**Kick-off: giant animatronic rhinoceros beetle**

Zoos, garden shows and shopping centres keep asking us for a big insect that comes alive when visitors walk up. We will build a floor-standing male rhinoceros beetle. It stays where it is put; it does not walk. Each one is made to order, about 20 a year.

**Size.** At most 2.5 m across the legs, 2.1 m long and 1.4 m high. With its legs off it must pass a 900 mm door. At most 80 kg, so that four people can carry it.

**Show.** The head turns through at least 25° and nods through at least 18°. The antennae wave through at least 25°, and the front legs lift by at least 12°.

**Visitors.** They will pull at it. A push of 200 N on the horn or on any foot must leave nothing hard bent and must not tip it; the customer allows ground anchors. A hand under a front foot as it comes down must feel less than 50 N. The skin should be soft, and halls ask for a flame-retardant one.

**Place.** Indoors, or outdoors in rain for a season.

**Supply.** Our standard control cabinet gives 24 V DC, 200 W at rated load, and four on/off outputs. It needs a home signal from each drive.

**Service.** Two people with hand tools must reach every motor without cutting the skin.

**Money.** It sells for about 9,000 euros. Materials, bought parts and outside work must stay under 2,500 euros, cabinet not counted.

**Us.** We are a show-figure workshop of welders and skin makers. Our bender takes tube up to 25 mm, and we can only afford moulds that we make ourselves.

---

**What holds it up**

The hard load is the visitor, not the show. 200 N sideways at the top of the horn's steel tube, 1.07 m up, tips with 214 N m. I budget 62 kg. On a base 480 mm wide that rights itself with 62 × 9.81 × 0.24 = 146 N m, so it would fall. To stand free it would have to be over 0.7 m wide, more than the belly above it. I keep 480 × 900 mm and add four tabs with 12 mm holes for M10 anchors. The far pair then holds (214 − 146) / 0.425 = 160 N. Lifting a hind foot with 200 N, about 1.1 m out, asks more of the near pair: (200 × 1.34 − 146) / 0.425, about 290 N.

Could the beetle stand on its own legs? Two of them must move, so the other four would carry 152 N each all day, out of the 200 N that I size a leg for. Instead, two posts of 30 × 30 × 2 mm tube rise from the base to a ladder frame inside the body, and the claws carry nothing. If the front post takes all the roll, it sees 200 N × 0.81 m plus 331 N × 0.23 m of sway, 238 N m; the 331 N is 200 N × 1.44 / 0.87, because the horn stands ahead of both posts. Over 1,865 mm³ that is 128 MPa, which S235 stands.

The legs get the largest tube that we can bend, 25 × 2 mm, with a section modulus of 770 mm³. The hind leg is the longest: 200 N at the end of its foot core acts 0.94 m from the socket's mouth, so 189 N m / 770 mm³ = 245 MPa. Across the outer bolt's holes I estimate 267 MPa. S235 would yield there, so the leg cores are S355. The horn uses the same tube: 200 N × 0.66 m gives 172 MPa at its socket.

Each leg slides into a thick socket, reamed to 25.2 mm after welding, and is held by two M6 cross bolts. With the legs out, the wing cases are the widest thing left, at 744 mm.

**Four movements from four outputs**

The cabinet can only switch a motor on and off. Linear actuators or servos would need reversing, end stops and position control. A crank and rocker needs none of these: the motor runs one way and the throw sets the travel. One inductive switch at each crank gives the home signal.

The price settles the motor: a 24 V wiper-type worm gear unit, 10 N m at 15 rpm, used three times, and a small 1.8 N m unit for the antennae. One large motor lifts both front legs from one crank pin, which saves a motor and its driver. The worms hold the pose, so there are no brakes.

With 85 % passed on by the linkage, the joints get this at mid-stroke:

- Turn: 30 mm crank, 115 mm lever, 33 N m. Swinging head and yoke takes only about 1.3 N m (2 kg m² × 0.64 rad/s²); the rest is for friction, the neck's cloth and a sloping floor.
- Nod: 22 mm crank, 125 mm lever, 48 N m. The head should weigh about 6.7 kg. Even with its centre 0.4 m ahead of the pivot it needs 26 N m, and a balance spring takes about 6 of these (57 N × 0.10 m).
- Antennae: 10 mm crank, 40 mm lever, 6 N m for two light foam rods.
- Front legs: 18 mm crank, 140 mm levers, 66 N m for both. A 2.9 kg leg with its centre halfway out needs 11 N m.

The turn rod is 571 mm long. Bare M8 buckles at about 550 N, and a stalled motor pushes with 12 N m / 0.03 m = 400 N at mid-stroke, more near dead centre. A 12 × 1.5 mm tube clamped over it adds 696 mm⁴ to the thread's 86.

**The neck**

The head turns on an upright 20 mm shaft in two sealed flange bearings 120 mm apart, one on the ladder's deck and one under a folded portal. A push on the horn puts about 140 N m on this pair, some 1.2 kN a bearing. A yoke on the shaft carries the nod axis, 60 mm ahead, and the nod motor behind it as a partial counterweight. If the nod rod fails, a rubber buffer catches the boom just past the end of its travel. Pleated coated fabric closes the gap round the neck.

**A leg that may come down on a hand**

If the rods drove the front legs both ways, a stalled motor would press on whatever lies under a foot. So each leg hangs on a sleeve that turns freely on its rocker. The lever lifts it by a dog in a slot. The lift takes 15.3°, and a hand can raise the foot about 1.6° more until the thigh meets the shield's soft lip (5 mm at some 0.18 m from the pivot). With only 15° free, the motor would push on a foot that is held within 4 mm of its highest point, so the slot leaves 20°. Only the leg's weight brings it down: 11 N m / 0.77 m = 14 N at the claws.

**Skin and frame at 20 a year**

Laid-up glass fibre is hard to the touch, and foam carved by hand costs the carving 20 times. Foam poured into our own moulds costs it once. I choose a flame-retardant polyurethane grade, sealed with elastic paint. The moulds shape the pieces: the body shells draw straight off a core, and legs and antennae lie in one plane each, where their moulds part. Limbs and horn are cast round their steel.

The frame is sawn tube, bent rod and laser-cut plate, welded, with bores reamed afterwards because welding pulls them. Seven hoops of 6.5 mm rod and eight stringers of 5 mm carry the back. Bearings, rod ends, motors, switches and junction box are bought.

**Wiring, assembly, service**

The lead plugs in at the front post and runs to an IP65 box at the rear of the ladder. There a driver for each motor limits its current to 1.2 times the rated, so a stall blows nothing. Four cables cross the neck in loops, two held by a clip on the yoke and two by one on the deck.

We weld and paint the frames, then fit the front leg drive, turn motor, head cage, neck, rods and box. Then come belly, legs, neck cloth, head and horn. The back is built aside on its own rib cage and set on with six M6 screws from below; last, the figure is bolted to its base. With the back off, the three large cranks, their rods and their motors' screws lie open; the turn motor then comes out through the belly. An angled key reaches the antenna motor from behind, inside the neck cloth. A hatch in the belly gives access to the box.

**Check against the brief**

- Size: met. About 2.2 m across the hind claws, the widest place; 1.73 m long, about 1.9 m with the head down; 1.22 m high.
- Door: met, 744 mm.
- Mass: met on estimate. The pieces add up to nearer 71 kg than my 62 kg budget, still under 80; to be weighed.
- Travel: met. Turn 30°, nod 21°, antennae 30°, front legs 15°.
- Push of 200 N: not met at the gears. The main tubes stay below yield, at 0.75 of it in a hind leg. But a push on the horn or down on a front foot ends on a worm gear, at 20 to 30 N m against 10 rated. Before release the three large cranks need hubs that slip under such a push; the side load left on the motors' shafts has to be worked out, and the push then tested.
- Tipping: met, only with the anchors in.
- Hand under a front foot: met by calculation, 14 N. Of the slot's 20°, the lift and a hand that raises the foot to the lip take 15.3° + 1.6° = 16.9°. The other 3.1° are spare for the foam to give, so the motor doesn't press a held foot down.
- Soft, flame-retardant skin: soft by choice of foam; the burning test is still to be done.
- Rain: to be tested. The large motors are IP53; the antenna motor has no rating and relies on the head and the neck cloth.
- Supply: met. 3 × 2.5 A + 0.6 A = 8.1 A, 194 W. With all motors stalled it reaches about 235 W, within the cabinet's 500 W supply and 15 A fuse.
- Home signals: met, one switch a drive.
- Service: met, though the antenna motor is awkward.
- Cost: not costed, so the 2,500 euros are not shown to be kept; materials, bought parts and outside work must be priced before release. The shared wiper-type motor, the single leg motor and the home-made moulds serve it.

One weakness remains. At full lift the front thighs come within about 5 mm of the shield's lip, and there the motor does push. Both sides are foam, but I would ask for a barrier. Before release the force in the leg rods must be limited as well, and what a hand still feels there has to be measured. The model doesn't have these changes yet: it still lacks the slipping hubs and the force limit in the leg rods.

design.py (build123d, millimetres) builds the pieces and their assembly, and ends with product, the parts list, where each made piece names the folder of its shop programs. Part 1 of 4:

FILE: design.py
"""Animatronic rhinoceros beetle: a steel armature on a floor frame, four crank drives, and a skin of cast foam.

The beetle looks along -y; its left side is +x. Shells are drawn where they stand.
"""
import math
from functools import cache
from itertools import accumulate

from build123d import *


SIDES = (1, -1)  # left, right
UP = (Align.CENTER, Align.CENTER, Align.MIN)
DOWN = (Align.CENTER, Align.CENTER, Align.MAX)

# ---------------------------------------------------------------- axes
TURN_Y = 40  # A1, the head's upright axis
NOD_Y, NOD_Z = TURN_Y - 60, 400  # A2, the head's cross axis
FEELER_X, FEELER_Y, FEELER_Z = 92, -262, 382  # A3, the antenna shaft and the root of each antenna
LIFT_X, LIFT_Z = 170, 330  # A4, the front legs' pivots
TURN_CRANK, TURN_LEVER, TURN_ROD = 30, 115, 571
NOD_CRANK, NOD_LEVER, NOD_ROD = 22, 125, 216  # the head stands near the top of its nod, and the lever stays inside the neck fold
FEELER_CRANK, FEELER_LEVER, FEELER_ROD, FEELER_LEVER_LEAN = 10, 40, 106, 10
LIFT_CRANK, LIFT_LEVER, LIFT_LEVER_RISE = 18, 140, 10


# ---------------------------------------------------------------- base and ladder
TUBE, TUBE_WALL, TUBE_R = 30, 2, 3  # square tube
BASE_W, BASE_Y = 480, 75
BASE_L, BASE_WALL = 900, 1.5
POST_YS = (BASE_Y + TUBE / 2, BASE_Y + BASE_L - TUBE / 2)
TAB_W, TAB_L, TAB_HOLE, TAB_YS = 40, 45, 12, (620, 890)  # for M10 ground anchors
POST_PLATE, POST_PITCH = 90, 64
THIN, BRACKET, PORTAL_T, PLATE, THICK = 3, 4, 5, 6, 8  # plate gauges
CLEAR = {4: 4.5, 6: 6.6, 8: 9, 10: 11}  # clearance holes by thread
FLOOR_Z = 275  # the belly's flat top, on which the ladder lies
RAIL_Z, RAIL_TOP = FLOOR_Z + TUBE / 2, FLOOR_Z + TUBE
POST_TOP = FLOOR_Z - THICK - PLATE
LADDER_W, LADDER_L = 310, BASE_Y + BASE_L
RAIL_X = (LADDER_W - TUBE) / 2
WALL_Y = 392  # back of the wall that carries the leg motor
RUNG_YS = (POST_YS[0], WALL_Y + TUBE / 2, POST_YS[1])
HOOP_D, STRINGER_D, ROD_BEND_R, STRINGER_ANGLES = 6.5, 5, 20, (18, 38, 58, 78)
BEDDED = 1  # how far the rods press into the foam
# Rib cage, shield and wing cases lift off as one back, after six screws from below: then neck, cranks, rods and bearings lie open
BOLTED_HOOPS, CAGE_SCREW_X, CAGE_SCREW_BEHIND, CAGE_WELL = (1, 4, 6), 195, 10, 14
CAGE_LUG_W, CAGE_FOOT_W, CAGE_FOOT_L = 24, 26, 30
SPOKE_Z = FLOOR_Z + BRACKET + PLATE + HOOP_D / 2
SPIKE_D, SPIKE_TOP = 10, 765  # core of the thoracic horn
HATCH_Y, HATCH_L, HATCH_W, HATCH_T, HATCH_PITCH = 675, 430, 300, 1.5, 180  # the junction box comes out this way, and the turn motor once it is unscrewed from above
HATCH_WELL, HATCH_HOLLOW = 24, (220, 370, 32)
RIVET_HOLE, RIVET_BODY, RIVET_HEAD, RIVET_HEAD_T, RIVET_L, RIVET_TAPPED = 7, 6.9, 10, 1, 8.8, 5.5  # blind rivet nut M5, as set
HATCH_Z = FLOOR_Z - RIVET_HEAD_T - HATCH_T  # its underside

# ---------------------------------------------------------------- neck
SHAFT_D, KEY_W, KEY_L, KEY_DEEP, KEY_PROUD = 20, 6, 25, 3.5, 2.8  # DIN 6885 keyways
UNIT_RING, UNIT_RING_L, UNIT_SHORT = 28.2, 31, 12.7  # insert UC204
FLANGE_L, FLANGE_W, FLANGE_PITCH, FLANGE_T, FLANGE_HUB, FLANGE_MIDDLE = 113, 60, 90, 12, 25.5, 15  # UCFL204
PILLOW_H, PILLOW_L, PILLOW_W, PILLOW_PITCH, PILLOW_T, PILLOW_TOP, PILLOW_BODY = 33.3, 127, 38, 95, 14, 65, 26  # UCP204
DECK_W, DECK_L, DECK_TOP = 356, 90, RAIL_TOP + PLATE
DECK_WINDOW, DECK_WINDOW_X = 44, 94
BEARING_SPAN = 120
PORTAL_Z = DECK_TOP + BEARING_SPAN + 2 * FLANGE_MIDDLE  # its underside
PORTAL_X, PORTAL_R, PORTAL_BOLT_X, PORTAL_BOLT_PITCH = 142, 6, 166, 40
YOKE_TOP = NOD_Z - PILLOW_H
YOKE_W, YOKE_FRONT, YOKE_BACK, YOKE_TAIL_W, YOKE_NOTCH = 140, -85, 230, 70, 22
PILLOW_X, WASHER_T = 50, 2
HUB_D, TURN_HUB_L = 38, 46
HUB_END_D, HUB_END_L = 30, 9  # the nod hub's ends pass over the pillow blocks' cast feet, which may be up to 16 thick
TURN_HUB_Z = DECK_TOP + FLANGE_MIDDLE - UNIT_SHORT + UNIT_RING_L  # it stands on the lower bearing
NOD_HUB_L = 2 * (PILLOW_X - UNIT_SHORT)  # it fills the room between the pillow blocks
TURN_SHAFT_L, NOD_SHAFT_L = 160, 140
BUFFER_D, BUFFER_H, BUFFER_Y = 20, 10, -42  # it catches the boom 2 degrees past the end of the nod if the rod fails
SPRING_D, SPRING_WIRE, SPRING_COILS, SPRING_FREE = 25, 2.5, 48, 170
SPRING_X, SPRING_ARM, SPRING_POST = 38, 103, (250, 535)  # y, z of the post on the yoke
POST_D, POST_GROOVE, POST_END = 10, 7, 8
CLIP_W, CLIP_T, CLIP_REACH = 10, 1.2, 8  # nylon P-clip; from the bundle's side to the screw
YOKE_CLIP, DECK_CLIP = (-20, 170), (-96, 80)  # x, y of their screws

# ---------------------------------------------------------------- drives
GEAR_D, GEAR_H, GEAR_BOSS, GEAR_PCD, GEAR_NECK = 100, 55, 8, 72, 28  # wiper-type worm gear motor
CAN_D, CAN_FROM, CAN_TO, CAN_OFF = 62, 45, 155, 42
OUTPUT_D, OUTPUT_KEY, OUTPUT_KEYWAY = 16, 5, 10.3  # DIN 6885
CRANK_T, CRANK_Z, CRANK_HUB, CRANK_EYE = 10, 12, 18, 11
MINI_BOX, MINI_END, MINI_CAN, MINI_HOLES = (58, 40, 33), 18, (31.5, 52), (42, 28)  # worm gear motor 58 x 40
MINI_SHAFT, MINI_FLAT, MINI_OUT = 8, 7, 15
MINI_CRANK_HUB, MINI_CRANK_EYE = 10, 9
# ball width, eye width and diameter, ball, reach, thread, shank, hexagon and its length
ROD_ENDS = {10: (14, 10.5, 26, 19.05, 43, 20, 15, 17, 6.5), 8: (12, 9, 22, 15.88, 36, 16, 12.5, 14, 5), 5: (8, 6, 16, 11.11, 27, 11, 9, 9, 4)}
THIN_NUTS = {10: (16, 5), 8: (13, 4), 5: (8, 2.5)}  # across flats, height
ROD_PLANE = CRANK_Z + CRANK_T + THIN_NUTS[8][1] + ROD_ENDS[8][0] / 2  # from a large motor's seat to its pushrod
TURN_SWITCH, NOD_SWITCH, FEELER_SWITCH, LIFT_SWITCH = 240, 0, 90, 120  # where each park switch stands round its motor's shaft
SWITCH_W, SWITCH_L, SWITCH_HOLES, SWITCH_GAP = 18, 34, (24, 11), 2  # block proximity switch
TURN_MOTOR, NOD_MOTOR, LIFT_MOTOR_Z, FEELER_MOTOR = (72, 610), (175, 500), 480, (-150, 330)  # x, y; y, z; z; y, z
NOD_WALL_X, NOD_MOTOR_DIP = -29, 35
BRIDGE_L, BOX_WINDOW, BOX_WINDOW_PITCH = 120, 50, 58
SLEEVE_D, SLEEVE_WALL, SLEEVE_L = 12, 1.5, 470  # keeps the long turn rod from buckling when its motor stalls

# ---------------------------------------------------------------- head cage and leg cores
BOOM, BOOM_WALL = 20, 2.5
CAGE_YS, CAGE_D, CAGE_R = (-116, -246), 5, 12
SKULL_W, SKULL_BACK = 104, -100  # the hollow in the head; with the back off, an angled key reaches its motor from behind, inside the neck fold
SKULL_SIDE = [(-250, 300), (-279, 333), (-279, 410), (-255, 472)]  # y, z of its front
HORN_FOOT_Y, HORN_LEAN, HORN_TOP = -196, 28, (-482, 1072)
CORE_D, CORE_WALL, HORN_BEND_R, LEG_BEND_R = 25, 2, 100, 45  # the tube in horn and legs
SOCKET_D, SOCKET_WALL, SOCKET_BORE, SOCKET_LEAD = 35, 5.5, 25.2, 1  # the socket that takes it, reamed after welding
CROSS_HOLE, CROSS_WAY = 6.2, 11  # for the M6 bolts that clock a core in its socket, and for the head of the horn's bolt through the foam
HORN_SEAT_W, HORN_SEAT_L, HORN_SOCKET_L, HORN_FROM = 48, 58, 52, 9
HORN_SCREW_AT, HORN_SCREW_TURN, HORN_HOLE = 22, 17, 26
PRONG_D, PRONGS = 10, {"Outer": (1040, 64, 100), "Inner": (1057, 54, 80)}  # root height, angle from upright, length: the points beyond them are soft foam
FEELER_SHAFT, FEELER_SHAFT_L, FEELER_CORE, FEELER_CORE_L = 8, 200, 4, 300  # the cores are soft rod: they give under a hand, and are bent back
FEELER_PIT, FEELER_PIT_FLARE, FEELER_SLOT = 30, 20, 9
COLLAR_D, COLLAR_W = 16, 8  # DIN 705
FEELER_TUBE, FEELER_BUSH = 16, (8, 12, 8, 16, 2)  # bush: bore, outside, length, flange and its thickness
SOCKET_L, LEG_FROM, SOCKET_SCREWS = 70, 15, (34, 46)  # the bolts go in from under the belly, well back from the mouth, where the core is bent hardest
ROOT_W, ROOT_H, ROOT_T, ROOT_DROP = 48, 56, 5, 29
FOOT_CORE, FOOT_WALL, FOOT_BEND_R, FOOT_CORE_L, PLUG_L = 16, 1.5, 40, 200, 30
PLUG_BORE, GLUE_PLAY = 21.5, 0.2  # reamed in the end of a leg's tube
PLUG_D = PLUG_BORE - GLUE_PLAY
ROCKER_D, ROCKER_L, LIFT_BUSH = 16, 157, (12, 18, 12, 24, 3)
# A front leg hangs on a sleeve that turns freely on its rocker. The lever lifts it by a dog in a slot, and only the leg's own weight brings it down.
HIP_TUBE, HIP_TUBE_WALL, HIP_TUBE_L, HIP_BUSH = 25, 3, 140, (ROCKER_D, 20, 16, 24, 2)
# The dog is the head of an M8 screw. Its slot leaves more degrees free than the lift and a hand can take; through the swing, the thigh of a lowered leg stays clear of the shield's lip
DOG_ARM, DOG_D, DOG_SLOT, DOG_FREE, DOG_SWING = 60, 13, 13.5, 20, 15
DOG_HUB, LEVER_HUB, LEVER_BELLY = 18, 16, 21
HIP_W, HIP_H, LUG_R = 56, 76, 16
GUARD_XS, GUARD_YS, GUARD_H, GUARD_WALL, GUARD_GAP = (190, 262), (156, 298), 51, 2.4, 4  # covers the slot in which a front leg moves
PIVOT_SHOULDER, PIVOT_L, PIVOT_THREAD, PIVOT_TAPPED, PIVOT_DRILLED = 20, 16, 10, 20, 26  # ISO 7379 shoulder screw
END_PLAY, PIVOT_PLAY, SLIP, PRESS, CHAMFER = 0.2, 0.5, 0.02, 0.04, 0.5

# ---------------------------------------------------------------- electrics
BOX_Y, BOX_W, BOX_L, BOX_H, LID_H, BOX_WALL = 825, 200, 120, 52, 10, 3  # IP65 junction box, lid downward
GASKET_T, GASKET_ROOM = 1.5, 1.2  # as cut, and squeezed
BOX_FIXINGS, LID_FIXINGS, LID_TAPPED, BOARD_TAPPED = (180, 60), (186, 106), 12, 7.5
BOARD_W, BOARD_L, BOARD_T, BOARD_HOLES, BOARD_STAND = 160, 80, 2, (150, 70), 6
CHANNEL_XS = {"turn": -54, "lift": -24, "nod": 6, "antennae": 36}  # on the board and among the glands
MOTOR_TERMINAL_Y, SWITCH_PLUG_AT, POWER_TERMINAL_AT = -34, (12, -24), (64, 23)  # on the board; a plug stands beside its channel
GLAND_DROPS, MAIN_GLAND_X = (17, 39), 70
INLET_D, INLET_L, INLET_AT = 28, 15, (-45, 130)  # x, z of the socket on the front post
PLUG_LONG, INLET_LONG = 60, 45
HARNESS_AT, HARNESS_SLOT = (-90, 205), (60, 10.2)  # where the harness comes up through the chest, and water drains: too narrow for a finger
TRENCH_X, TRENCH_W, TRENCH_DEEP, TRENCH_YS = -72, 60, 20, (145, 470)
MAIN_D, MOTOR_D, SIGNAL_D = 10, 6, 4  # cables

# ---------------------------------------------------------------- skin
NOSE, TAIL, SKY, OPENINGS_Z = -300, 1300, 800, 150  # bounds that lie clear of the body
WING_FULL = 2.02  # how full a section is: 2 is an ellipse
# y, half width, top
SHIELD_ROWS = [(-225, 211, 578), (-170, 232, 602), (-100, 256, 634), (-20, 292, 659), (75, 326, 672), (170, 341, 663), (260, 339, 638), (350, 312, 592)]
SHIELD_FULL = [(-225, 2.9), (-100, 2.26), (40, 1.86), (200, 1.92), (350, 2.1)]  # y, fullness: the flanks are a little hollow behind the collar
SHIELD_FOOT = 285
SHIELD_LIP, SHIELD_LIP_Z, SHIELD_LIP_H = 10, 305, 32  # the flare of its lower edge
SHOULDER_DEEP, SHOULDER_L, SHOULDER_PAST = 26, 28, 22  # it rolls down into the waist
SHIELD_FRONT = [(-175, 640), (-168, 570), (-161, 490), (-148, 410), (-130, 360)]  # y, z of the edge over the head
SHIELD_RIM = [(-100, 336), (-42, 313), (130, 322), (190, 324), (245, 330), (272, 350)]  # y, z of the lower edge, which clears the lifted front thighs
WAIST_LEAN = 11  # the seam between shield and wing cases leans back
# y, half width, top
WING_ROWS = [(255, 296, 566), (330, 320, 602), (420, 342, 630), (560, 356, 644), (700, 350, 630), (850, 320, 585), (980, 266, 520), (1080, 186, 442),
             (1135, 106, 368), (1158, 30, 305)]
WING_RIM = [(330, 310), (400, 284), (470, FLOOR_Z)]
GROOVE_DEEP, GROOVE_W = 16, 13  # the crease between the wing cases, which are glued together under it
LIP_OUT, LIP_H = 16, 38  # the flared edge of the wing cases
# y, half width, bottom, fullness
CHEST_ROWS = [(-8, 288, 226, 3.0), (8, 295, 215, 2.6), (34, 304, 207, 2.3), (75, 312, 202, 2.1), (170, 320, 200, 2.1), (260, 316, 202, 2.35),
              (345, 314, 204, 2.65)]
CHEST_TOP, BELLY_FULL, CHEST_END = 365, 2.2, 335
HIP_SLOT_W, HIP_SLOT_L, ROOT_WAY_W, ROOT_WAY_FROM = 76, 150, 54, 22  # where a front leg and a fixed leg come through
BOLT_WAY_W = 36  # for the driver of a front leg's bolts
# y, half width, bottom
ABDOMEN_ROWS = [(CHEST_END, 312, 204), (420, 326, 200), (600, 347, 200), (780, 334, 202), (920, 292, 212), (1030, 220, 230), (1095, 135, 250), (1125, 50, 266)]
ABDOMEN_TOP, SEGMENT_FROM, SEGMENT_PITCH, SEGMENT_DEEP = 320, 600, 88, 9  # ribs of the abdomen
ARCH_Z, ARCH_SIDE = 330, 45  # the hoops' arches spring from this height; their side arcs span this angle
HOOPS = [(15, 238, 606), (150, 266, 612), (305, 270, 568), (460, 292, 596), (620, 302, 602), (800, 284, 566), (960, 226, 492)]  # y, half width, top
# the hollow round the head, whose arches spring higher
ROOM_FRONT = [(-230, 192, 568, 412), (-150, 216, 598, 410), (-80, 230, 606, 368), (-25, 232, 603)]
# The neck fold is pleated, coated fabric. Its front hem is glued on the head, and its rear hem all round on fold hoop and chest
NECK_W, NECK_H, NECK_Z, NECK_FULL, NECK_T, NECK_HEM = 190, 216, 387, 2.5, 1.5, 20
NECK_PLEATS = [(0.16, 14), (0.39, 2), (0.62, 48), (0.85, 2)]  # share of the way outward, and depth behind the head, of each trough and crest
NECK_PLEATED, NECK_FADED = 90, 0.1  # where the cloth is narrower than this, under the throat, the pleats fade to that share of their depth
NECK_LOW, NECK_CORNER = 238, 50  # the rear hem's lower edge
FOLD_D, FOLD_W, FOLD_TOP, FOLD_Z = 5, 226, 596, FLOOR_Z + 4  # rod; half width, top and spokes of the hoop's middle line
ROOM_TAIL = [(1050, 150, 415)]

# head and horn: z, y of the face and of the back, half width
HEAD_ROWS = [(172, -200, -145, 52), (196, -225, -124, 82), (235, -250, -102, 108), (290, -284, -86, 129), (345, -304, -74, 136), (400, -300, -68, 134),
             (450, -284, -72, 121), (490, -291, -88, 101), (516, -301, -126, 88), (538, -312, -186, 84), (563, -326, -220, 84),
             (610, -355, -240, 83), (680, -404, -276, 77), (760, -454, -329, 70), (850, -495, -385, 63), (935, -519, -424, 60), (1004, -527, -438, 62)]
WIDEST = 0.55  # where a section is widest, as a share of its depth from the front
HEAD_FULL, HEAD_FADES = (2.9, 2.4), (430, 580)  # fullness before and behind that line; heights between which it fades to an ellipse
HORN_SEAM, HORN_SEAM_DIP = (-245, 519), 42  # y, z and slope of the glued seam at the horn's root
# cheeks, brow, keel, furrows, antenna pits, mouth, lips, and the palps with the creases round them: centre, spread, height
FACE = [((70, -285, 420), (30, 70, 40), 25), ((0, -290, 466), (90, 60, 20), -6), ((0, -305, 378), (14, 60, 58), 10), ((33, -300, 388), (15, 60, 62), -8),
        ((97, -268, 382), (22, 26, 22), -8), ((0, -296, 322), (72, 45, 9), -13), ((0, -286, 300), (66, 45, 11), 9), ((0, -238, 214), (70, 36, 9), -7),
        ((0, -218, 190), (78, 40, 17), 13), ((70, -256, 264), (26, 34, 19), 13), ((34, -266, 260), (11, 34, 22), -9), ((62, -236, 236), (28, 34, 11), -9)]
JAW_Z, JAW_WAY = 266, (0.17, 0.9, -0.4)  # the back of the jaw slopes away, and leaves room for a finger before the chest
EYE_AT, EYE_WAY, EYE_D, EYE_H, EYE_WALL = (118, -223, 396), (0.89, -0.46, 0.04), 80, 32, 3
EYE_RIM_W, EYE_RIM_H = 11, 9
LOBE_AT, LOBE_DIP = (63, -172, 186), 49  # each mouth lobe is glued to a flat that faces outward and down
LOBE_ROWS = [(-1, 26, 21, 21), (12, -1, 27, 26), (7, -29, 27, 24), (-13, -48, 20, 18), (-37, -57, 9, 9)]  # x, z, half height, half width

HORN_FORK = [(-526, 1047, -442, 1047, 76, -2), (-520, 1076, -446, 1076, 120, 4), (-512, 1100, -450, 1100, 170, 6), (-500, 1121, -458, 1121, 206, 9),
             (-478, 1132, -478, 1132, 219, 22)]  # y, z of the front and of the back, half width, rise of the outer edge
HORN_POINT = (133, 82, 29, 17, 0.36)  # inner points: x, height, spread inward and outward, lean back
SPUR_SEAM = 626  # the horn on the thorax is glued on the shield at this height
SPUR_ROWS = [(-108, SPUR_SEAM, 290, SPUR_SEAM, 144), (-93, 646, 234, 646, 113), (-82, 678, 152, 683, 83), (-74, 728, 72, 750, 56), (-82, 772, 14, 800, 49)]
SPUR_FORK = [(-92, 786, -26, 830, 56, 6), (-99, 790, -58, 850, 74, 24), (-105, 801, -88, 854, 93, 44), (-109, 829, -109, 829, 101, 56)]
SPUR_CLEFT = (0.5, 20)  # between its two round points: the share of the thickness that it takes, and its spread

COXA_DIP = 45  # each leg leaves the body at this angle
LEGS = {  # coxa length, thigh length and slope, shin length and slope; thigh's half height and half width; where the spines stand along the shin
    "Front": (168, 306, 18, 329, -77, 44, 38, (0.52, 0.77)),
    "Middle": (126, 268, 18.5, 344, -46, 38, 34, (0.44, 0.70)),
    "Hind": (136, 378, 22, 395, -25, 40, 36, (0.68, 0.85)),
}
THIGH_FORM = [(0, -2, 0.84), (0.25, 2, 0.98), (0.55, 8, 0.96), (0.8, 7, 0.76), (1, -3, 0.64)]  # along it, camber, share of its girth
SHIN_FORM = [(0, 25), (0.15, 29), (0.4, 27), (0.7, 28), (0.9, 26), (1, 24)]  # along it, radius
COXA_KNOB, COXA_KNOB_AT = 34, 124  # the ball at the root of a front leg
COXA_R, KNEE_TUCK, SHIN_FLAT, FOOT_FLAT = 25, 18, 0.9, 0.95
SPINE_ROWS = [(-66, 10, 9, 11), (-32, 17, 15, 14), (-9, 32, 12, 10), (3, 51, 3.5, 3.5)]  # along the shin, out from its axis, half sizes
ANKLE = 34  # the foot begins this far before the ankle's corner, at a glued seam
ANKLE_FORM = [(0, 0.86), (0.25, 1), (0.5, 1.06), (0.75, 1.06)]  # round the bend, share of the shin's girth
FEET = {"Steep": 70, "Flat": 45}  # the bend at the ankle
# along it, radius: two beads and the claw joint
FOOT_ROWS = [(52, 20), (75, 24), (100, 17.5), (121, 21), (144, 17), (168, 22), (200, 29), (224, 26), (239, 18)]
CLAW_ROWS = [(207, 4, 17, 13), (239, 6, 16, 13), (267, -3, 11, 9), (289, -22, 3.5, 3.5)]
CLAW_SPLAY, CLAW_APART = 15, 9
HIP_Y = 258
STANCE = [  # pair, side, y of the root, swing, roll, foot and its roll: the cross holes give a leg its roll, and its foot is glued in on a fixture
    ("Front", 1, HIP_Y, -40, 40, "Steep", -25), ("Front", -1, HIP_Y, -37, 65, "Steep", -46),
    ("Middle", 1, 376, 22, 0, "Flat", -17), ("Middle", -1, 376, 19, 0, "Flat", -15),
    ("Hind", 1, 532, -3, -35, "Steep", -15), ("Hind", -1, 532, -17, -32, "Flat", -6),
]
# the root plates stay below the lift levers
FRONT_ROOT_X, FIXED_ROOT_X, FIXED_ROOT_Z = LIFT_X + HIP_TUBE / 2 + THICK, LADDER_W / 2 + ROOT_T, RAIL_TOP - ROOT_DROP

FEELER_STEM, FEELER_R, FEELER_BEND = 95, 225, 57  # straight, then an arc
# along it, radius
FEELER_ROWS = [(14, 9), (36, 12), (58, 12.5), (82, 16.5), (106, 14.5), (130, 19), (154, 16), (178, 19), (204, 16), (232, 17), (262, 16), (294, 20), (318, 19)]
FEELER_ROLLS = (163, 46)


# ================================================================ drawing tools
def sin(degrees):
    return math.sin(math.radians(degrees))


def cos(degrees):
    return math.cos(math.radians(degrees))


def tan(degrees):
    return math.tan(math.radians(degrees))


def polar(radius, angle):
    return radius * cos(angle), radius * sin(angle)


def heading(slope):
    """A direction in the XZ plane."""
    return Vector(cos(slope), 0, sin(slope))


def at(origin, z_dir=(0, 0, 1), x_dir=None):
    return Plane(origin=origin, x_dir=x_dir, z_dir=z_dir).location


def lobed(hub, eye, reach):
    """The outline round a hub at the origin and an eye along +x."""
    angle = math.degrees(math.acos((hub - eye) / reach))
    (a, b), (c, d) = polar(hub, angle), polar(eye, angle)
    with BuildSketch() as outline:
        with BuildLine():
            ThreePointArc((a, b), (-hub, 0), (a, -b))
            Line((a, -b), (reach + c, -d))
            ThreePointArc((reach + c, -d), (reach + eye, 0), (reach + c, d))
            Line((reach + c, d), (a, b))
        make_face()
    return outline.sketch


def bent_line(moves, start, slope):
    """A line in the XZ plane. A move is a straight length, or (angle, radius) of a bend, upward if positive."""
    place, edges = Vector(start), []
    for move in moves:
        if isinstance(move, tuple):
            angle, radius = move
            end = place + heading(slope + angle / 2) * (2 * radius * sin(abs(angle) / 2))
            edges.append(Edge.make_tangent_arc(place, heading(slope), end))
            slope += angle
        else:
            end = place + heading(slope) * move
            edges.append(Edge.make_line(place, end))
        place = end
    return Wire(edges)


def bent(moves, d, wall=0, start=(0, 0, 0), slope=0):
    """Rod or tube bent along such a line."""
    with BuildPart() as rod:
        with BuildSketch(Plane(start, z_dir=heading(slope), x_dir=(0, 1, 0))):
            Circle(d / 2)
            if wall:
                Circle(d / 2 - wall, mode=Mode.SUBTRACT)
        sweep(path=bent_line(moves, start, slope), is_frenet=False)
    return rod.part


def through(corners, radius):
    """Moves, start and slope of a rod that runs through x, z corners."""
    slopes = [math.degrees(math.atan2(b[1] - a[1], b[0] - a[0])) for a, b in zip(corners, corners[1:])]
    turns = [0, *((b - a + 180) % 360 - 180 for a, b in zip(slopes, slopes[1:])), 0]
    moves = []
    for a, b, before, after in zip(corners, corners[1:], turns, turns[1:]):
        moves += [math.dist(a, b) - radius * (tan(abs(before) / 2) + tan(abs(after) / 2))] + [(after, radius)] * bool(after)
    return dict(moves=moves, start=(corners[0][0], 0, corners[0][1]), slope=slopes[0])


def drilled(d, depth):
    """The room that a twist drill leaves, from the origin down."""
    with BuildPart() as hole:
        Cylinder(d / 2, depth, align=DOWN)
        with Locations(at((0, 0, -depth), (0, 0, -1))):
            Cone(d / 2, 0, d / 2 / tan(59), align=UP)
    return hole.part


# ================================================================ sculpting tools
def bell(u):
    return math.exp(-u * u)


def curve(knots, rows):
    """A function that gives the row at any place on smooth curves through the rows."""
    rates = [[(v - u) / (t - s) for u, v in zip(a, b)] for a, b, s, t in zip(rows, rows[1:], knots, knots[1:])]
    spans = [t - s for s, t in zip(knots, knots[1:])]
    slopes = [[(p * h + q * g) / (g + h) for p, q in zip(a, b)] for a, b, g, h in zip(rates, rates[1:], spans, spans[1:])]
    slopes = [[2 * p - q for p, q in zip(rates[0], slopes[0])], *slopes, [2 * p - q for p, q in zip(rates[-1], slopes[-1])]]

    def row(place):
        k = min(max(sum(place >= s for s in knots) - 1, 0), len(spans) - 1)
        h, t = spans[k], (place - knots[k]) / spans[k]
        return [(1 + 2 * t) * (1 - t) ** 2 * a + t * (1 - t) ** 2 * h * p + t * t * (3 - 2 * t) * b + t * t * (t - 1) * h * q
                for a, b, p, q in zip(rows[k], rows[k + 1], slopes[k], slopes[k + 1])]

    return row


def even(rows, step, closing=()):
    """Rows about a step apart, through the given ones. closing: further rows, so many steps from each end."""
    knots = [0, *accumulate(math.dist(a, b) for a, b in zip(rows, rows[1:]))]
    row, count = curve(knots, rows), math.ceil(knots[-1] / step)
    return [row(knots[-1] * k / count) for k in sorted([*range(count + 1), *closing, *(count - c for c in closing)])]


def spline(points, tangents=None):
    return Edge.make_spline(points, tangents, parameters=list(range(len(points))), scale=False)


def ring(points):
    """A smooth closed outline, in two halves."""
    half = len(points) // 2
    there, back = (points[1] - points[-1]) / 2, (points[half + 1] - points[half - 1]) / 2
    return Wire([spline(points[:half + 1], [there, back]), spline([*points[half:], points[0]], [back, there])])


def oval(angle, fullness):
    """The point at that angle on an outline of half sizes 1."""
    reach = (abs(cos(angle)) ** fullness + abs(sin(angle)) ** fullness) ** (-1 / fullness)
    return reach * cos(angle), reach * sin(angle)


def limb(rows, step=10, ends=(1, 1)):
    """A smooth solid along a path in the XZ plane, through rows of x, z, half height and half width. ends: how far each end is domed, as a share of its radius."""
    path = even(rows, step)
    ways = [Vector(b[0] - a[0], 0, b[1] - a[1]).normalized() for a, b in zip([path[0], *path], [*path[1:], path[-1]])]
    cuts = [(Vector(x, 0, z), way, high, wide) for (x, z, high, wide), way in zip(path, ways)]
    for sign, depth in zip((-1, 1), ends):
        centre, way, high, wide = cuts[0 if sign < 0 else -1]
        count = 2 + round(high / 8)
        dome = [(centre + way * (sign * depth * high * sin(a)), way, high * cos(a), wide * cos(a))
                for a in (80 * k / count for k in range(1, count + 1))] if depth else []
        cuts = dome[::-1] + cuts if sign < 0 else cuts + dome
    return Solid.make_loft([ring([centre + Vector(-way.Z, 0, way.X) * (high * sin(a)) + Vector(0, wide * cos(a), 0) for a in range(0, 360, 30)])
                            for centre, way, high, wide in cuts])


def horn_rings(shaft, fork, fullness=lambda z: (2, 2), relief=lambda p: 0, point=None, cleft=(0, 1), step=16, across=12):
    """Sections of a body that rises, then flattens and spreads into a fork. point: a further pair of points on the fork's crest; cleft: a furrow that parts the fork."""
    rows = even([*((*r, 0, 0) for r in shaft), *((*r, ((k + 1) / len(fork)) ** 1.5) for k, r in enumerate(fork))], step, (0.15, 0.5, 1.5))
    onward, rings = Vector(0, point[4], 1) if point else Vector(0, -1, 0.2), []
    for front_y, front_z, back_y, back_z, wide, rise, grown in rows:
        front, back = Vector(0, front_y, front_z), Vector(0, back_y, back_z)
        middle, points = front + (back - front) * WIDEST, []
        for k in range(2 * across):
            a, b = oval(180 * k / across, fullness(front_z)[k > across])
            pinch = 1 - cleft[0] * math.tanh(2 * max(grown, 0)) * bell(wide * a / cleft[1])
            way = ((front if b > 0 else back) - middle) * abs(b) * pinch + Vector(wide * a, 0, 0)
            lift = rise * a * a
            if point:
                off = abs(a) * fork[-1][4] - point[0]
                lift += max(grown, 0) * point[1] / (1 + (off / point[2 if off < 0 else 3]) ** 2) * (1 - a ** 12) * min(1, abs(a) * 2.2) ** 0.8
            points.append(middle + way * (1 + relief(middle + way) / max(way.length, 50)) + onward * lift)
        rings.append(ring(points) if (front - back).length > 1e-6 else Wire([spline(points[:across + 1]), spline([*points[across:], points[0]])]))
    return rings


def crested(rings):
    """A solid from a flat foot to a crest."""
    return Solid(Shell([*Shell.make_loft(rings).faces(), Face(rings[0])]))


def prism(outline, half=600):
    """A side view of y, z points drawn right across the body; a list among them is a smooth run."""
    runs = [[Vector(-half, *p) for p in (item if isinstance(item, list) else [item])] for item in outline]
    edges = []
    for run, following in zip(runs, [*runs[1:], runs[0]]):
        edges += [Edge.make_spline(run)] if len(run) > 1 else []
        edges += [Edge.make_line(run[-1], following[0])] if (run[-1] - following[0]).length > 1e-6 else []
    return Solid.extrude(Face(Wire(edges)), (2 * half, 0, 0))


def arch(wide, top, spring=ARCH_Z):
    """Side and crown radius of a three-centred arch."""
    rise, c, s = top - spring, cos(ARCH_SIDE), sin(ARCH_SIDE)
    crown = (wide * s - rise * (1 - c)) / (c * s - (1 - s) * (1 - c))
    return (wide - crown * c) / (1 - c), crown


# ================================================================ base and ladder
def square_tube(length, mitre=0, size=TUBE, wall=TUBE_WALL):
    """Along x and centred; a mitre shortens the +y side at both ends."""
    with BuildPart() as tube:
        with BuildSketch(Plane.YZ):
            RectangleRounded(size, size, TUBE_R)
            RectangleRounded(size - 2 * wall, size - 2 * wall, TUBE_R - wall, mode=Mode.SUBTRACT)
        extrude(amount=length / 2, both=True)
        for side in SIDES if mitre else ():
            split(bisect_by=Plane((side * (length - size) / 2, 0, 0), z_dir=(-side * cos(mitre), -sin(mitre), 0)))
    return tube.part


def make_base_rail():
    return square_tube(BASE_L, 45, wall=BASE_WALL)


def make_base_cross():
    return square_tube(BASE_W, 45, wall=BASE_WALL)


def make_post():
    return square_tube(POST_TOP - TUBE)


def make_rung():
    return square_tube(LADDER_W - 2 * TUBE)


def make_ladder_rail():
    with BuildPart() as rail:
        add(square_tube(LADDER_L))
        with Locations((HATCH_Y - LADDER_L / 2, 0, -TUBE / 2)), GridLocations(HATCH_PITCH, 1, 3, 1):
            Cylinder(RIVET_HOLE / 2, 3 * TUBE_WALL, mode=Mode.SUBTRACT)
    return rail.part


def make_anchor_tab():
    with BuildPart() as tab:
        with BuildSketch() as outline:
            Rectangle(TAB_L, TAB_W, align=(Align.MIN, Align.CENTER))
            fillet(outline.vertices().group_by(Axis.X)[-1], 12)
            with Locations((TAB_L - TAB_W / 2, 0)):
                Circle(TAB_HOLE / 2, mode=Mode.SUBTRACT)
        extrude(amount=BRACKET)
    return tab.part


def post_plate(thickness, hole):
    with BuildPart() as plate:
        with BuildSketch():
            RectangleRounded(POST_PLATE, POST_PLATE, 8)
            with GridLocations(POST_PITCH, POST_PITCH, 2, 2):
                Circle(hole / 2, mode=Mode.SUBTRACT)
        extrude(amount=thickness)
    return plate.part


def make_post_plate():
    return post_plate(PLATE, CLEAR[8])


def make_foot_plate():
    return post_plate(THICK, 8)


def make_inlet_plate():
    reach = -INLET_AT[0] - TUBE / 2
    with BuildPart() as plate:
        with BuildSketch() as outline:
            with Locations((reach, 0)):
                Rectangle(reach + 24, 48, align=(Align.MAX, Align.CENTER))
            fillet(outline.vertices().group_by(Axis.X)[0], 12)
            Circle(INLET_D / 2 + 0.2, mode=Mode.SUBTRACT)
        extrude(amount=THIN)
    return plate.part


FLANGE_BOLTS = [(side * FLANGE_PITCH / 2, TURN_Y) for side in SIDES]
PORTAL_BOLTS = [(side * PORTAL_BOLT_X, TURN_Y + way * PORTAL_BOLT_PITCH / 2) for side in SIDES for way in SIDES]


def make_deck():
    with BuildPart() as deck:
        with BuildSketch():
            RectangleRounded(DECK_W, DECK_L, 10, align=(Align.CENTER, Align.MIN))
            with Locations((0, TURN_Y)):
                Circle(SHAFT_D / 2 + 8, mode=Mode.SUBTRACT)
            with Locations(*FLANGE_BOLTS):
                Circle(CLEAR[10] / 2, mode=Mode.SUBTRACT)
            with Locations(*PORTAL_BOLTS):
                Circle(6 / 2, mode=Mode.SUBTRACT)
            with Locations(DECK_CLIP):
                Circle(4 / 2, mode=Mode.SUBTRACT)
            with Locations(*((side * DECK_WINDOW_X, TURN_Y) for side in SIDES)):
                Circle(DECK_WINDOW / 2, mode=Mode.SUBTRACT)
        extrude(amount=PLATE)
    return deck.part


def folded(inside, thickness, radius, width):
    """A strip along x, folded square at the x, z corners of its underside; it is centred on y = 0."""
    ways = [Vector(b[0] - a[0], b[1] - a[1]).normalized() for a, b in zip(inside, inside[1:])]
    lefts = [Vector(-w.Y, w.X) for w in ways]
    outside = [Vector(p) + n * thickness for p, n in zip(inside, [lefts[0], *(a + b for a, b in zip(lefts, lefts[1:])), lefts[-1]])]
    with BuildPart() as strip:
        with BuildSketch(Plane.XZ) as section:
            Polygon(*inside[::-1], *(tuple(p)[:2] for p in outside), align=None)
            for under, over, a, b in zip(inside[1:], outside[1:], ways, ways[1:]):
                for corner, inner in ((Vector(under), a.cross(b).Z < 0), (over, a.cross(b).Z > 0)):
                    fillet(section.vertices().sort_by_distance(corner)[0], radius if inner else radius + thickness)
        extrude(amount=width / 2, both=True)
    return strip.part


def make_portal():
    """Carries the upper bearing of the turning shaft."""
    high = PORTAL_Z - DECK_TOP
    half = [(PORTAL_X, high), (PORTAL_X, 0), (DECK_W / 2, 0)]
    with BuildPart() as portal:
        add(folded([(-x, z) for x, z in half[::-1]] + half, PORTAL_T, PORTAL_R, FLANGE_W))
        Cylinder(SHAFT_D / 2 + 8, 3 * high, mode=Mode.SUBTRACT)
        for bolts, d in ((FLANGE_BOLTS, CLEAR[10]), (PORTAL_BOLTS, CLEAR[6])):
            with Locations(*((x, y - TURN_Y) for x, y in bolts)):
                Cylinder(d / 2, 3 * high, mode=Mode.SUBTRACT)
    return portal.part


def switch_holes(motor, throw, eye, angle):
    """Where the two screws of a park switch stand beside a motor's shaft."""
    return [(motor * Rot(0, 0, angle) * Pos(throw + eye + SWITCH_GAP + SWITCH_HOLES[0], side * SWITCH_HOLES[1] / 2)).position for side in SIDES]


def gear_screws(motor):
    return [motor * Pos(polar(GEAR_PCD / 2, angle)) for angle in (60, 180, 300)]


def motor_holes(motor, throw, angle):
    """Centre, diameter and whether tapped, for a plate that carries a large motor and its park switch."""
    return [(motor.position, GEAR_NECK + 2, False), *((s.position, CLEAR[6], False) for s in gear_screws(motor)),
            *((p, 3, True) for p in switch_holes(motor, throw, CRANK_EYE, angle))]


def pierce(holes):
    """What those holes take out of a plate that lies square to z."""
    return [Pos(centre) * Solid.make_cylinder(d / 2, 40, Plane.XY.offset(-20)) for centre, d, _ in holes]


TURN_FACE = YOKE_TOP + THIN_NUTS[8][1] + ROD_ENDS[8][0] / 2 - ROD_PLANE  # where the turn motor seats
BRIDGE_H = TURN_FACE - RAIL_TOP
TURN_BRIDGE_HOLES = motor_holes(Pos(TURN_MOTOR[0], 0, BRIDGE_H) * Rot(0, 0, -90), TURN_CRANK, TURN_SWITCH)
BOX_BRIDGE_HOLES = [*(((x * BOX_FIXINGS[0] / 2, y * BOX_FIXINGS[1] / 2, BRIDGE_H), 4, True) for x in SIDES for y in SIDES),
                    *(((k * BOX_WINDOW_PITCH, 0, BRIDGE_H), BOX_WINDOW, False) for k in (-1, 0, 1))]


def bridge(length, holes):
    """Stands across the ladder, on both rails."""
    with BuildPart() as plate:
        add(folded([(-RAIL_X, 0), (-RAIL_X, BRIDGE_H), (RAIL_X, BRIDGE_H), (RAIL_X, 0)], BRACKET, BRACKET, length))
        add(pierce(holes), mode=Mode.SUBTRACT)
    return plate.part


def make_motor_bridge():
    return bridge(BRIDGE_L, TURN_BRIDGE_HOLES)


def make_box_bridge():
    return bridge(BOX_FIXINGS[1] + 20, BOX_BRIDGE_HOLES)


TOWER_HOLES = motor_holes(Rot(0, 0, -90), LIFT_CRANK, LIFT_SWITCH)


def make_motor_tower():
    """Laps the front of the middle rung, and is welded along both its corners; the origin is the leg motor's shaft."""
    foot = FLOOR_Z + TUBE_R - LIFT_MOTOR_Z
    with BuildPart() as tower:
        with BuildSketch() as outline:
            Polygon((-40, foot), (40, foot), (40, -60), (68, 0), (68, 52), (-48, 52), (-48, -40), (-40, -60), align=None)
            fillet(outline.vertices().filter_by(lambda v: v.Y > foot + 1), 10)
        extrude(amount=PLATE)
        add(pierce(TOWER_HOLES), mode=Mode.SUBTRACT)
    return tower.part


def make_pivot_lug():
    """Stands on a rail; the origin is a front leg's pivot."""
    inner, outer, foot = LADDER_W / 2 - TUBE - LIFT_X, LADDER_W / 2 - LIFT_X, RAIL_TOP - LIFT_Z
    with BuildPart() as lug:
        with BuildSketch() as outline:
            Polygon((inner, foot), (outer, foot), (LUG_R, -LUG_R), (LUG_R, LUG_R), (-LUG_R, LUG_R), (inner, foot + 12), align=None)
            fillet(outline.vertices().filter_by(lambda v: v.Y > foot + 1), 10)
            Circle(LIFT_BUSH[1] / 2, mode=Mode.SUBTRACT)
        extrude(amount=THICK)
    return lug.part


# ---------------------------------------------------------------- rib cage
HOOP_INSET = STRINGER_D - BEDDED + HOOP_D / 2  # from the foam to a hoop's middle


def hoop_path(number):
    """From the left, over the back, to the right; a bolted hoop turns in at both ends, and lies on its feet."""
    _, wide, top = HOOPS[number - 1]
    side, crown = (r - HOOP_INSET for r in arch(wide, top))
    leg, over = ARCH_Z - SPOKE_Z, [(ARCH_SIDE, side), (180 - 2 * ARCH_SIDE, crown), (ARCH_SIDE, side)]
    if number not in BOLTED_HOOPS:
        return dict(moves=[leg, *over, leg], start=(wide - HOOP_INSET, 0, SPOKE_Z), slope=90)
    toe = CAGE_SCREW_X - CAGE_FOOT_W / 2
    foot = [wide - HOOP_INSET - toe - ROD_BEND_R, (90, ROD_BEND_R), leg - ROD_BEND_R]
    return dict(moves=[*foot, *over, *foot[::-1]], start=(toe, 0, SPOKE_Z), slope=0)


def hoop(number):
    return bent(d=HOOP_D, **hoop_path(number))


def make_neck_hoop():
    return hoop(1)


def make_collar_hoop():
    return hoop(2)


def make_waist_hoop():
    return hoop(3)


def make_shoulder_hoop():
    return hoop(4)


def make_middle_hoop():
    return hoop(5)


def make_rump_hoop():
    return hoop(6)


def make_tail_hoop():
    return hoop(7)


def hoop_reach(wide, top, angle):
    """How far a hoop's middle lies from the body's axis at that angle above the level, and how squarely the hoop crosses that ray."""
    side, crown = arch(wide, top)
    on_side = math.atan2(side * sin(ARCH_SIDE), wide - side + side * cos(ARCH_SIDE)) > math.radians(angle)
    (x, z), radius = ((wide - side, 0), side) if on_side else ((0, top - ARCH_Z - crown), crown)
    along = x * cos(angle) + z * sin(angle)
    rest = math.sqrt((radius - HOOP_INSET) ** 2 - x * x - z * z + along * along)
    return along + rest, rest / (radius - HOOP_INSET)


def stringer_path(number):
    """Lies across the outside of all hoops; x runs along the body, z away from its axis."""
    reaches, squareness = zip(*(hoop_reach(wide, top, STRINGER_ANGLES[number - 1]) for _, wide, top in HOOPS))
    hoops = [Vector(y, reach) for (y, *_), reach in zip(HOOPS, reaches)]
    ways = [(b - a).normalized() for a, b in zip(hoops, hoops[1:])]
    corners = []
    for crossing, square, a, b in zip(hoops, squareness, [ways[0], *ways], [*ways, ways[-1]]):
        way = (a + b).normalized()
        rounding = math.copysign(ROD_BEND_R * (1 / way.dot(a) - 1), b.cross(a).Z)
        apart = (HOOP_D + STRINGER_D) / 2 * math.hypot(way.X / square, way.Y)
        corners.append(crossing + Vector(-way.Y, way.X) * (apart - SLIP + rounding))
    corners[0], corners[-1] = corners[0] - ways[0] * 12, corners[-1] + ways[-1] * 12
    return through([(c.X, c.Y) for c in corners], ROD_BEND_R)


def stringer(number):
    return bent(d=STRINGER_D, **stringer_path(number))


def make_low_stringer():
    return stringer(1)


def make_flank_stringer():
    return stringer(2)


def make_high_stringer():
    return stringer(3)


def make_top_stringer():
    return stringer(4)


def stringer_place(number, side):
    angle = STRINGER_ANGLES[number - 1]
    return at((0, 0, ARCH_Z), (side * cos(angle), 0, sin(angle)), (0, 1, 0))


SPIKE_Y, SPIKE_Z = HOOPS[0][0], HOOPS[0][2] - HOOP_INSET + HOOP_D / 2


def make_spike():
    with BuildPart() as spike:
        Cylinder(SPIKE_D / 2, SPIKE_TOP - SPIKE_Z, align=UP)
    return spike.part


CAGE_SCREWS = [(side * CAGE_SCREW_X, HOOPS[number - 1][0] + CAGE_SCREW_BEHIND) for number in BOLTED_HOOPS for side in SIDES]


def make_cage_lug():
    """Stands out from a rail; the origin is its screw."""
    with BuildPart() as lug:
        with BuildSketch() as outline:
            with Locations((CAGE_LUG_W / 2, 0)):
                Rectangle(CAGE_SCREW_X + CAGE_LUG_W / 2 - LADDER_W / 2, CAGE_LUG_W, align=(Align.MAX, Align.CENTER))
            fillet(outline.vertices().group_by(Axis.X)[-1], 6)
            Circle(CLEAR[6] / 2, mode=Mode.SUBTRACT)
        extrude(amount=BRACKET)
    return lug.part


def make_cage_foot():
    """Tapped M6 at the origin; the hoop lies across its longer end."""
    with BuildPart() as foot:
        with BuildSketch():
            with Locations((0, CAGE_LUG_W / 2)):
                RectangleRounded(CAGE_FOOT_W, CAGE_FOOT_L, 4, align=(Align.CENTER, Align.MAX))
            Circle(6 / 2, mode=Mode.SUBTRACT)
        extrude(amount=PLATE)
    return foot.part


def fold_path(toe, low, corner, out=0):
    """From x = toe at a height, round a corner and over the fold hoop's arch, or so far outside it, to x = -toe."""
    side, crown = (r + out for r in arch(FOLD_W, FOLD_TOP))
    half = [FOLD_W + out - corner - toe, (90, corner), ARCH_Z - low - corner, (ARCH_SIDE, side)]
    return dict(moves=[*half, (180 - 2 * ARCH_SIDE, crown), *half[::-1]], start=(toe, 0, low), slope=0)


def fold_hoop_path():
    """Its spokes lie across the front ends of the rails."""
    return fold_path(LADDER_W / 2 - TUBE, FOLD_Z, ROD_BEND_R)


def make_fold_hoop():
    return bent(d=FOLD_D, **fold_hoop_path())


def socket(length, mitre, core_from, screws, screw_way):
    """A tube along z, mitred at the origin so that its +x side is the longer. Each cross bolt passes the near wall, and is tapped into the far one."""
    with BuildPart() as pipe:
        with Locations((0, 0, length)):
            Cylinder(SOCKET_D / 2, length + SOCKET_D, align=DOWN)
            Cylinder(SOCKET_D / 2 - SOCKET_WALL, length + SOCKET_D, align=DOWN, mode=Mode.SUBTRACT)
            Cylinder(SOCKET_BORE / 2, length - core_from + 1, align=DOWN, mode=Mode.SUBTRACT)
            Cone(SOCKET_BORE / 2, SOCKET_BORE / 2 + SOCKET_LEAD, SOCKET_LEAD, align=DOWN, mode=Mode.SUBTRACT)
        split(bisect_by=Plane((0, 0, 0), z_dir=(sin(mitre), 0, cos(mitre))))
        with Locations(*(at((0, 0, z), screw_way) for z in screws)):
            Cylinder(CROSS_HOLE / 2, SOCKET_D, align=UP, mode=Mode.SUBTRACT)
            Cylinder(6 / 2, SOCKET_D, align=DOWN, mode=Mode.SUBTRACT)
    return pipe.part


def make_leg_socket():
    return socket(SOCKET_L, COXA_DIP, LEG_FROM, SOCKET_SCREWS, (-1, 0, 0))


ON_COXA = at((0, 0, 0), heading(-COXA_DIP), heading(90 - COXA_DIP))


def pad(wide, long, thickness):
    with BuildPart() as plate:
        with BuildSketch():
            RectangleRounded(wide, long, 6)
        extrude(amount=thickness)
    return plate.part


def make_root_plate():
    return pad(ROOT_W, ROOT_H, ROOT_T)


def make_hatch_plate():
    with BuildPart() as plate:
        with BuildSketch():
            RectangleRounded(HATCH_W, HATCH_L, 10)
            with GridLocations(2 * RAIL_X, HATCH_PITCH, 2, 3):
                Circle(CLEAR[6] / 2, mode=Mode.SUBTRACT)  # wide for M5, as the rails are welded
        extrude(amount=HATCH_T)
    return plate.part


# ================================================================ neck
def keyed_hub(length, screw_at):
    """The keyway and the M6 set screw over the key lie toward +x."""
    with BuildPart() as hub:
        Cylinder(HUB_D / 2, length, align=UP)
        Cylinder(SHAFT_D / 2, length, align=UP, mode=Mode.SUBTRACT)
        chamfer(hub.edges().filter_by(GeomType.CIRCLE), CHAMFER)
        Box(SHAFT_D / 2 + KEY_PROUD, KEY_W, length, align=(Align.MIN, Align.CENTER, Align.MIN), mode=Mode.SUBTRACT)
        with Locations(at((0, 0, screw_at), (1, 0, 0))):
            Cylinder(6 / 2, HUB_D, align=UP, mode=Mode.SUBTRACT)
    return hub.part


def keyed_shaft(length, key_at):
    with BuildPart() as shaft:
        Cylinder((SHAFT_D - SLIP) / 2, length, align=UP)
        chamfer(shaft.edges().filter_by(GeomType.CIRCLE), 2 * CHAMFER)
        with BuildSketch(Plane.YZ.offset(SHAFT_D / 2 - KEY_DEEP)), Locations((0, key_at)):
            SlotOverall(KEY_L, KEY_W, rotation=90)
        extrude(amount=KEY_W, mode=Mode.SUBTRACT)
    return shaft.part


TURN_KEY_Z = YOKE_TOP + 10  # the middle of the key, under the set screw


def make_turn_hub():
    return keyed_hub(TURN_HUB_L, TURN_KEY_Z - TURN_HUB_Z)


def make_turn_shaft():
    return keyed_shaft(TURN_SHAFT_L, TURN_KEY_Z - RAIL_TOP)


def make_nod_hub():
    with BuildPart() as hub:
        add(keyed_hub(NOD_HUB_L, NOD_HUB_L / 2))
        with BuildSketch(Plane.XY, Plane.XY.offset(NOD_HUB_L - HUB_END_L)):
            Circle(HUB_D)
            Circle(HUB_END_D / 2, mode=Mode.SUBTRACT)
        extrude(amount=HUB_END_L, mode=Mode.SUBTRACT)
        chamfer(hub.edges().filter_by(GeomType.CIRCLE).filter_by(lambda e: abs(2 * e.radius - HUB_END_D) < SLIP).sort_by(Axis.Z)[::3], CHAMFER)
    return hub.part


def make_nod_shaft():
    return keyed_shaft(NOD_SHAFT_L, NOD_SHAFT_L / 2)


PILLOW_BOLTS = [(side * PILLOW_X, NOD_Y + way * PILLOW_PITCH / 2) for side in SIDES for way in SIDES]

YOKE_TAPPED = [((TURN_LEVER, TURN_Y), 8), ((0, BUFFER_Y), 6), (YOKE_CLIP, 4)]


def make_yoke_plate():
    side, tail, eye = YOKE_W / 2, YOKE_TAIL_W / 2, 13
    notch = [(PILLOW_W / 2 - PILLOW_X, YOKE_FRONT), (-BOOM / 2 - 4, YOKE_FRONT + YOKE_NOTCH)]  # the boom dips into it
    with BuildPart() as plate:
        with BuildSketch() as outline:
            Polygon((-side, YOKE_FRONT), *notch, *((-x, y) for x, y in notch[::-1]), (side, YOKE_FRONT), (side, TURN_Y - 30), (TURN_LEVER + eye, TURN_Y - eye),
                    (TURN_LEVER + eye, TURN_Y + eye), (tail, TURN_Y + 40),
                    (-10, YOKE_BACK), (-tail, YOKE_BACK), (-tail, TURN_Y + 50), (-side, TURN_Y + 10), align=None)
            fillet(outline.vertices(), 8)
            with Locations((0, TURN_Y)):
                Circle(HUB_D / 2 + 0.1, mode=Mode.SUBTRACT)
            with Locations(*PILLOW_BOLTS):
                Circle(CLEAR[10] / 2, mode=Mode.SUBTRACT)
            for place, d in YOKE_TAPPED:
                with Locations(place):
                    Circle(d / 2, mode=Mode.SUBTRACT)
        extrude(amount=THICK)
    return plate.part


NOD_WALL_HOLES = [*motor_holes(Pos(NOD_MOTOR) * Rot(0, 0, -NOD_MOTOR_DIP), NOD_CRANK, NOD_SWITCH), (SPRING_POST, POST_D + 0.2, False)]


def make_nod_wall():
    """Stands on the yoke's tail as its rib, and carries the nod motor; drawn in y, z."""
    y, z = NOD_MOTOR
    with BuildPart() as wall:
        with BuildSketch() as outline:
            Polygon((TURN_Y + 25, YOKE_TOP), (YOKE_BACK - 8, YOKE_TOP), (SPRING_POST[0] + 14, z - 60), (SPRING_POST[0] + 14, SPRING_POST[1] + 14),
                    (y - 50, z + 50), (y - 50, z - 50), (TURN_Y + 25, YOKE_TOP + 25), align=None)
            fillet(outline.vertices().filter_by(lambda v: v.Y > YOKE_TOP + 1), 12)
        extrude(amount=BRACKET)
        add(pierce(NOD_WALL_HOLES), mode=Mode.SUBTRACT)
    return wall.part


def spring_post(length):
    with BuildPart() as post:
        Cylinder(POST_D / 2, length + POST_END, align=UP)
        chamfer(post.edges().filter_by(GeomType.CIRCLE), CHAMFER)
        with Locations((0, 0, length)):
            Cylinder(POST_D, SPRING_WIRE + 0.5, mode=Mode.SUBTRACT)
            Cylinder(POST_GROOVE / 2, SPRING_WIRE + 0.5)
    return post.part


NOD_LEVER_X = NOD_WALL_X + ROD_PLANE + THIN_NUTS[8][1] + ROD_ENDS[8][0] / 2  # its face toward the rod end
SPRING_ENDS = Vector(SPRING_X, NOD_Y, NOD_Z + SPRING_ARM), Vector(SPRING_X, *SPRING_POST)
SPRING_L = (SPRING_ENDS[1] - SPRING_ENDS[0]).length - POST_D


def make_long_spring_post():
    return spring_post(SPRING_X - NOD_WALL_X)


def make_short_spring_post():
    return spring_post(SPRING_X - NOD_LEVER_X)


def make_balance_spring():
    with BuildPart() as spring:
        Cylinder(SPRING_D / 2, SPRING_L, align=UP)
        Cylinder(SPRING_D / 2 - SPRING_WIRE, SPRING_L, align=UP, mode=Mode.SUBTRACT)
    return spring.part


# ================================================================ head cage
def lever(hub, bore, reach, eye, thread, others=()):
    with BuildPart() as arm:
        with BuildSketch():
            add(lobed(hub, eye, reach))
            Circle(bore / 2, mode=Mode.SUBTRACT)
            for x, d in ((reach, thread), *others):
                with Locations((x, 0)):
                    Circle(d / 2, mode=Mode.SUBTRACT)
        extrude(amount=THICK)
    return arm.part


def make_nod_lever():
    return lever(HUB_D / 2 + 7, HUB_D + 0.2, NOD_LEVER, CRANK_EYE + 1, 8, [(SPRING_ARM, POST_D + 0.2)])


BOOM_L = NOD_Y - HUB_D / 2 - FEELER_Y + BOOM / 2


def make_boom():
    return square_tube(BOOM_L, size=BOOM, wall=BOOM_WALL)


def cage_path():
    x, top = SKULL_W / 2 + BEDDED - CAGE_D / 2, SKULL_SIDE[-1][1] + BEDDED - CAGE_D / 2 - NOD_Z
    return through([(BOOM / 2, 0), (x, 0), (x, top), (-x, top), (-x, 0), (-BOOM / 2, 0)], CAGE_R)


def make_cage_hoop():
    return bent(d=CAGE_D, **cage_path())


HORN_WAY = Vector(0, -sin(HORN_LEAN), cos(HORN_LEAN))
HORN_FOOT = Vector(0, HORN_FOOT_Y, NOD_Z + BOOM / 2 + PLATE)
HORN_SCREW_WAY = (-sin(HORN_SCREW_TURN), -cos(HORN_SCREW_TURN), 0)  # toward the left eye
ON_HORN = at(HORN_FOOT, HORN_WAY, (0, cos(HORN_LEAN), sin(HORN_LEAN)))
HORN_SCREW = ON_HORN * at((0, 0, HORN_SCREW_AT), HORN_SCREW_WAY)
IN_MIDDLE = at((0, 0, 0), (0, 0, 1), (0, 1, 0))  # lays the XZ plane on the beetle's middle plane


def make_horn_seat():
    return pad(HORN_SEAT_W, HORN_SEAT_L, PLATE)


def make_horn_socket():
    return socket(HORN_SOCKET_L, HORN_LEAN, HORN_FROM, [HORN_SCREW_AT], HORN_SCREW_WAY)


def horn_core_path():
    start = HORN_FOOT + HORN_WAY * HORN_FROM
    return through([(start.Y, start.Z), (HORN_TOP[0], HORN_FOOT.Z + (HORN_FOOT_Y - HORN_TOP[0]) / tan(HORN_LEAN)), HORN_TOP], HORN_BEND_R)


HORN_CROSS_HOLE = IN_MIDDLE.inverse() * HORN_SCREW


def make_horn_core():
    with BuildPart() as core:
        add(bent(d=CORE_D, wall=CORE_WALL, **horn_core_path()))
        with Locations(HORN_CROSS_HOLE):
            Cylinder(CROSS_HOLE / 2, SOCKET_D, mode=Mode.SUBTRACT)
    return core.part


def tube_cap(d):
    """Keeps the foam out of a core."""
    with BuildPart() as cap:
        Cylinder(d / 2, THIN, align=UP)
    return cap.part


def make_horn_cap():
    return tube_cap(CORE_D)


def prong_rod(kind):
    _, angle, length = PRONGS[kind]
    with BuildPart() as prong:
        with Locations((0, 0, length)):
            Cylinder(PRONG_D / 2, length + PRONG_D, align=DOWN)
        split(bisect_by=Plane((0, 0, 0), z_dir=(cos(angle), 0, sin(angle))))
    return prong.part


def make_outer_prong():
    return prong_rod("Outer")


def make_inner_prong():
    return prong_rod("Inner")


def prong_place(kind, side):
    z, angle, _ = PRONGS[kind]
    return at((side * CORE_D / 2, HORN_TOP[0], z), (side * sin(angle), 0, cos(angle)), (side * cos(angle), 0, -sin(angle)))


MINI_SCREWS = [(MINI_END - MINI_BOX[0] / 2 + x * MINI_HOLES[0] / 2, y * MINI_HOLES[1] / 2) for x in SIDES for y in SIDES]
FEELER_PLATE_HOLES = [((0, 0), 14, False), *((p, CLEAR[4], False) for p in MINI_SCREWS),
                      *((p, 3, True) for p in switch_holes(Location(), FEELER_CRANK, MINI_CRANK_EYE, FEELER_SWITCH))]
FEELER_LEVER_X = BOOM / 2 + MINI_OUT + 2 * THIN_NUTS[5][1] + ROD_ENDS[5][0]  # its inner face
FEELER_TUBE_L = 2 * (FEELER_LEVER_X - FEELER_BUSH[4] - END_PLAY)


def make_antenna_motor_plate():
    top = NOD_Z - FEELER_MOTOR[1] + 3
    with BuildPart() as plate:
        with BuildSketch() as outline:
            Polygon((-43, -23), (21, -23), (21, top), (-22, top), (-43, 23), align=None)
            fillet(outline.vertices(), 4)
        extrude(amount=THIN)
        add(pierce(FEELER_PLATE_HOLES), mode=Mode.SUBTRACT)
    return plate.part


def make_antenna_tube():
    with BuildPart() as tube:
        Cylinder(FEELER_TUBE / 2, FEELER_TUBE_L, align=UP)
        Cylinder(FEELER_BUSH[1] / 2, FEELER_TUBE_L, align=UP, mode=Mode.SUBTRACT)
    return tube.part


SHAFT_END_TAPPED = FEELER_SHAFT_L / 2 - FEELER_X
SHAFT_END_DRILLED = SHAFT_END_TAPPED + FEELER_CORE / 2 + 1
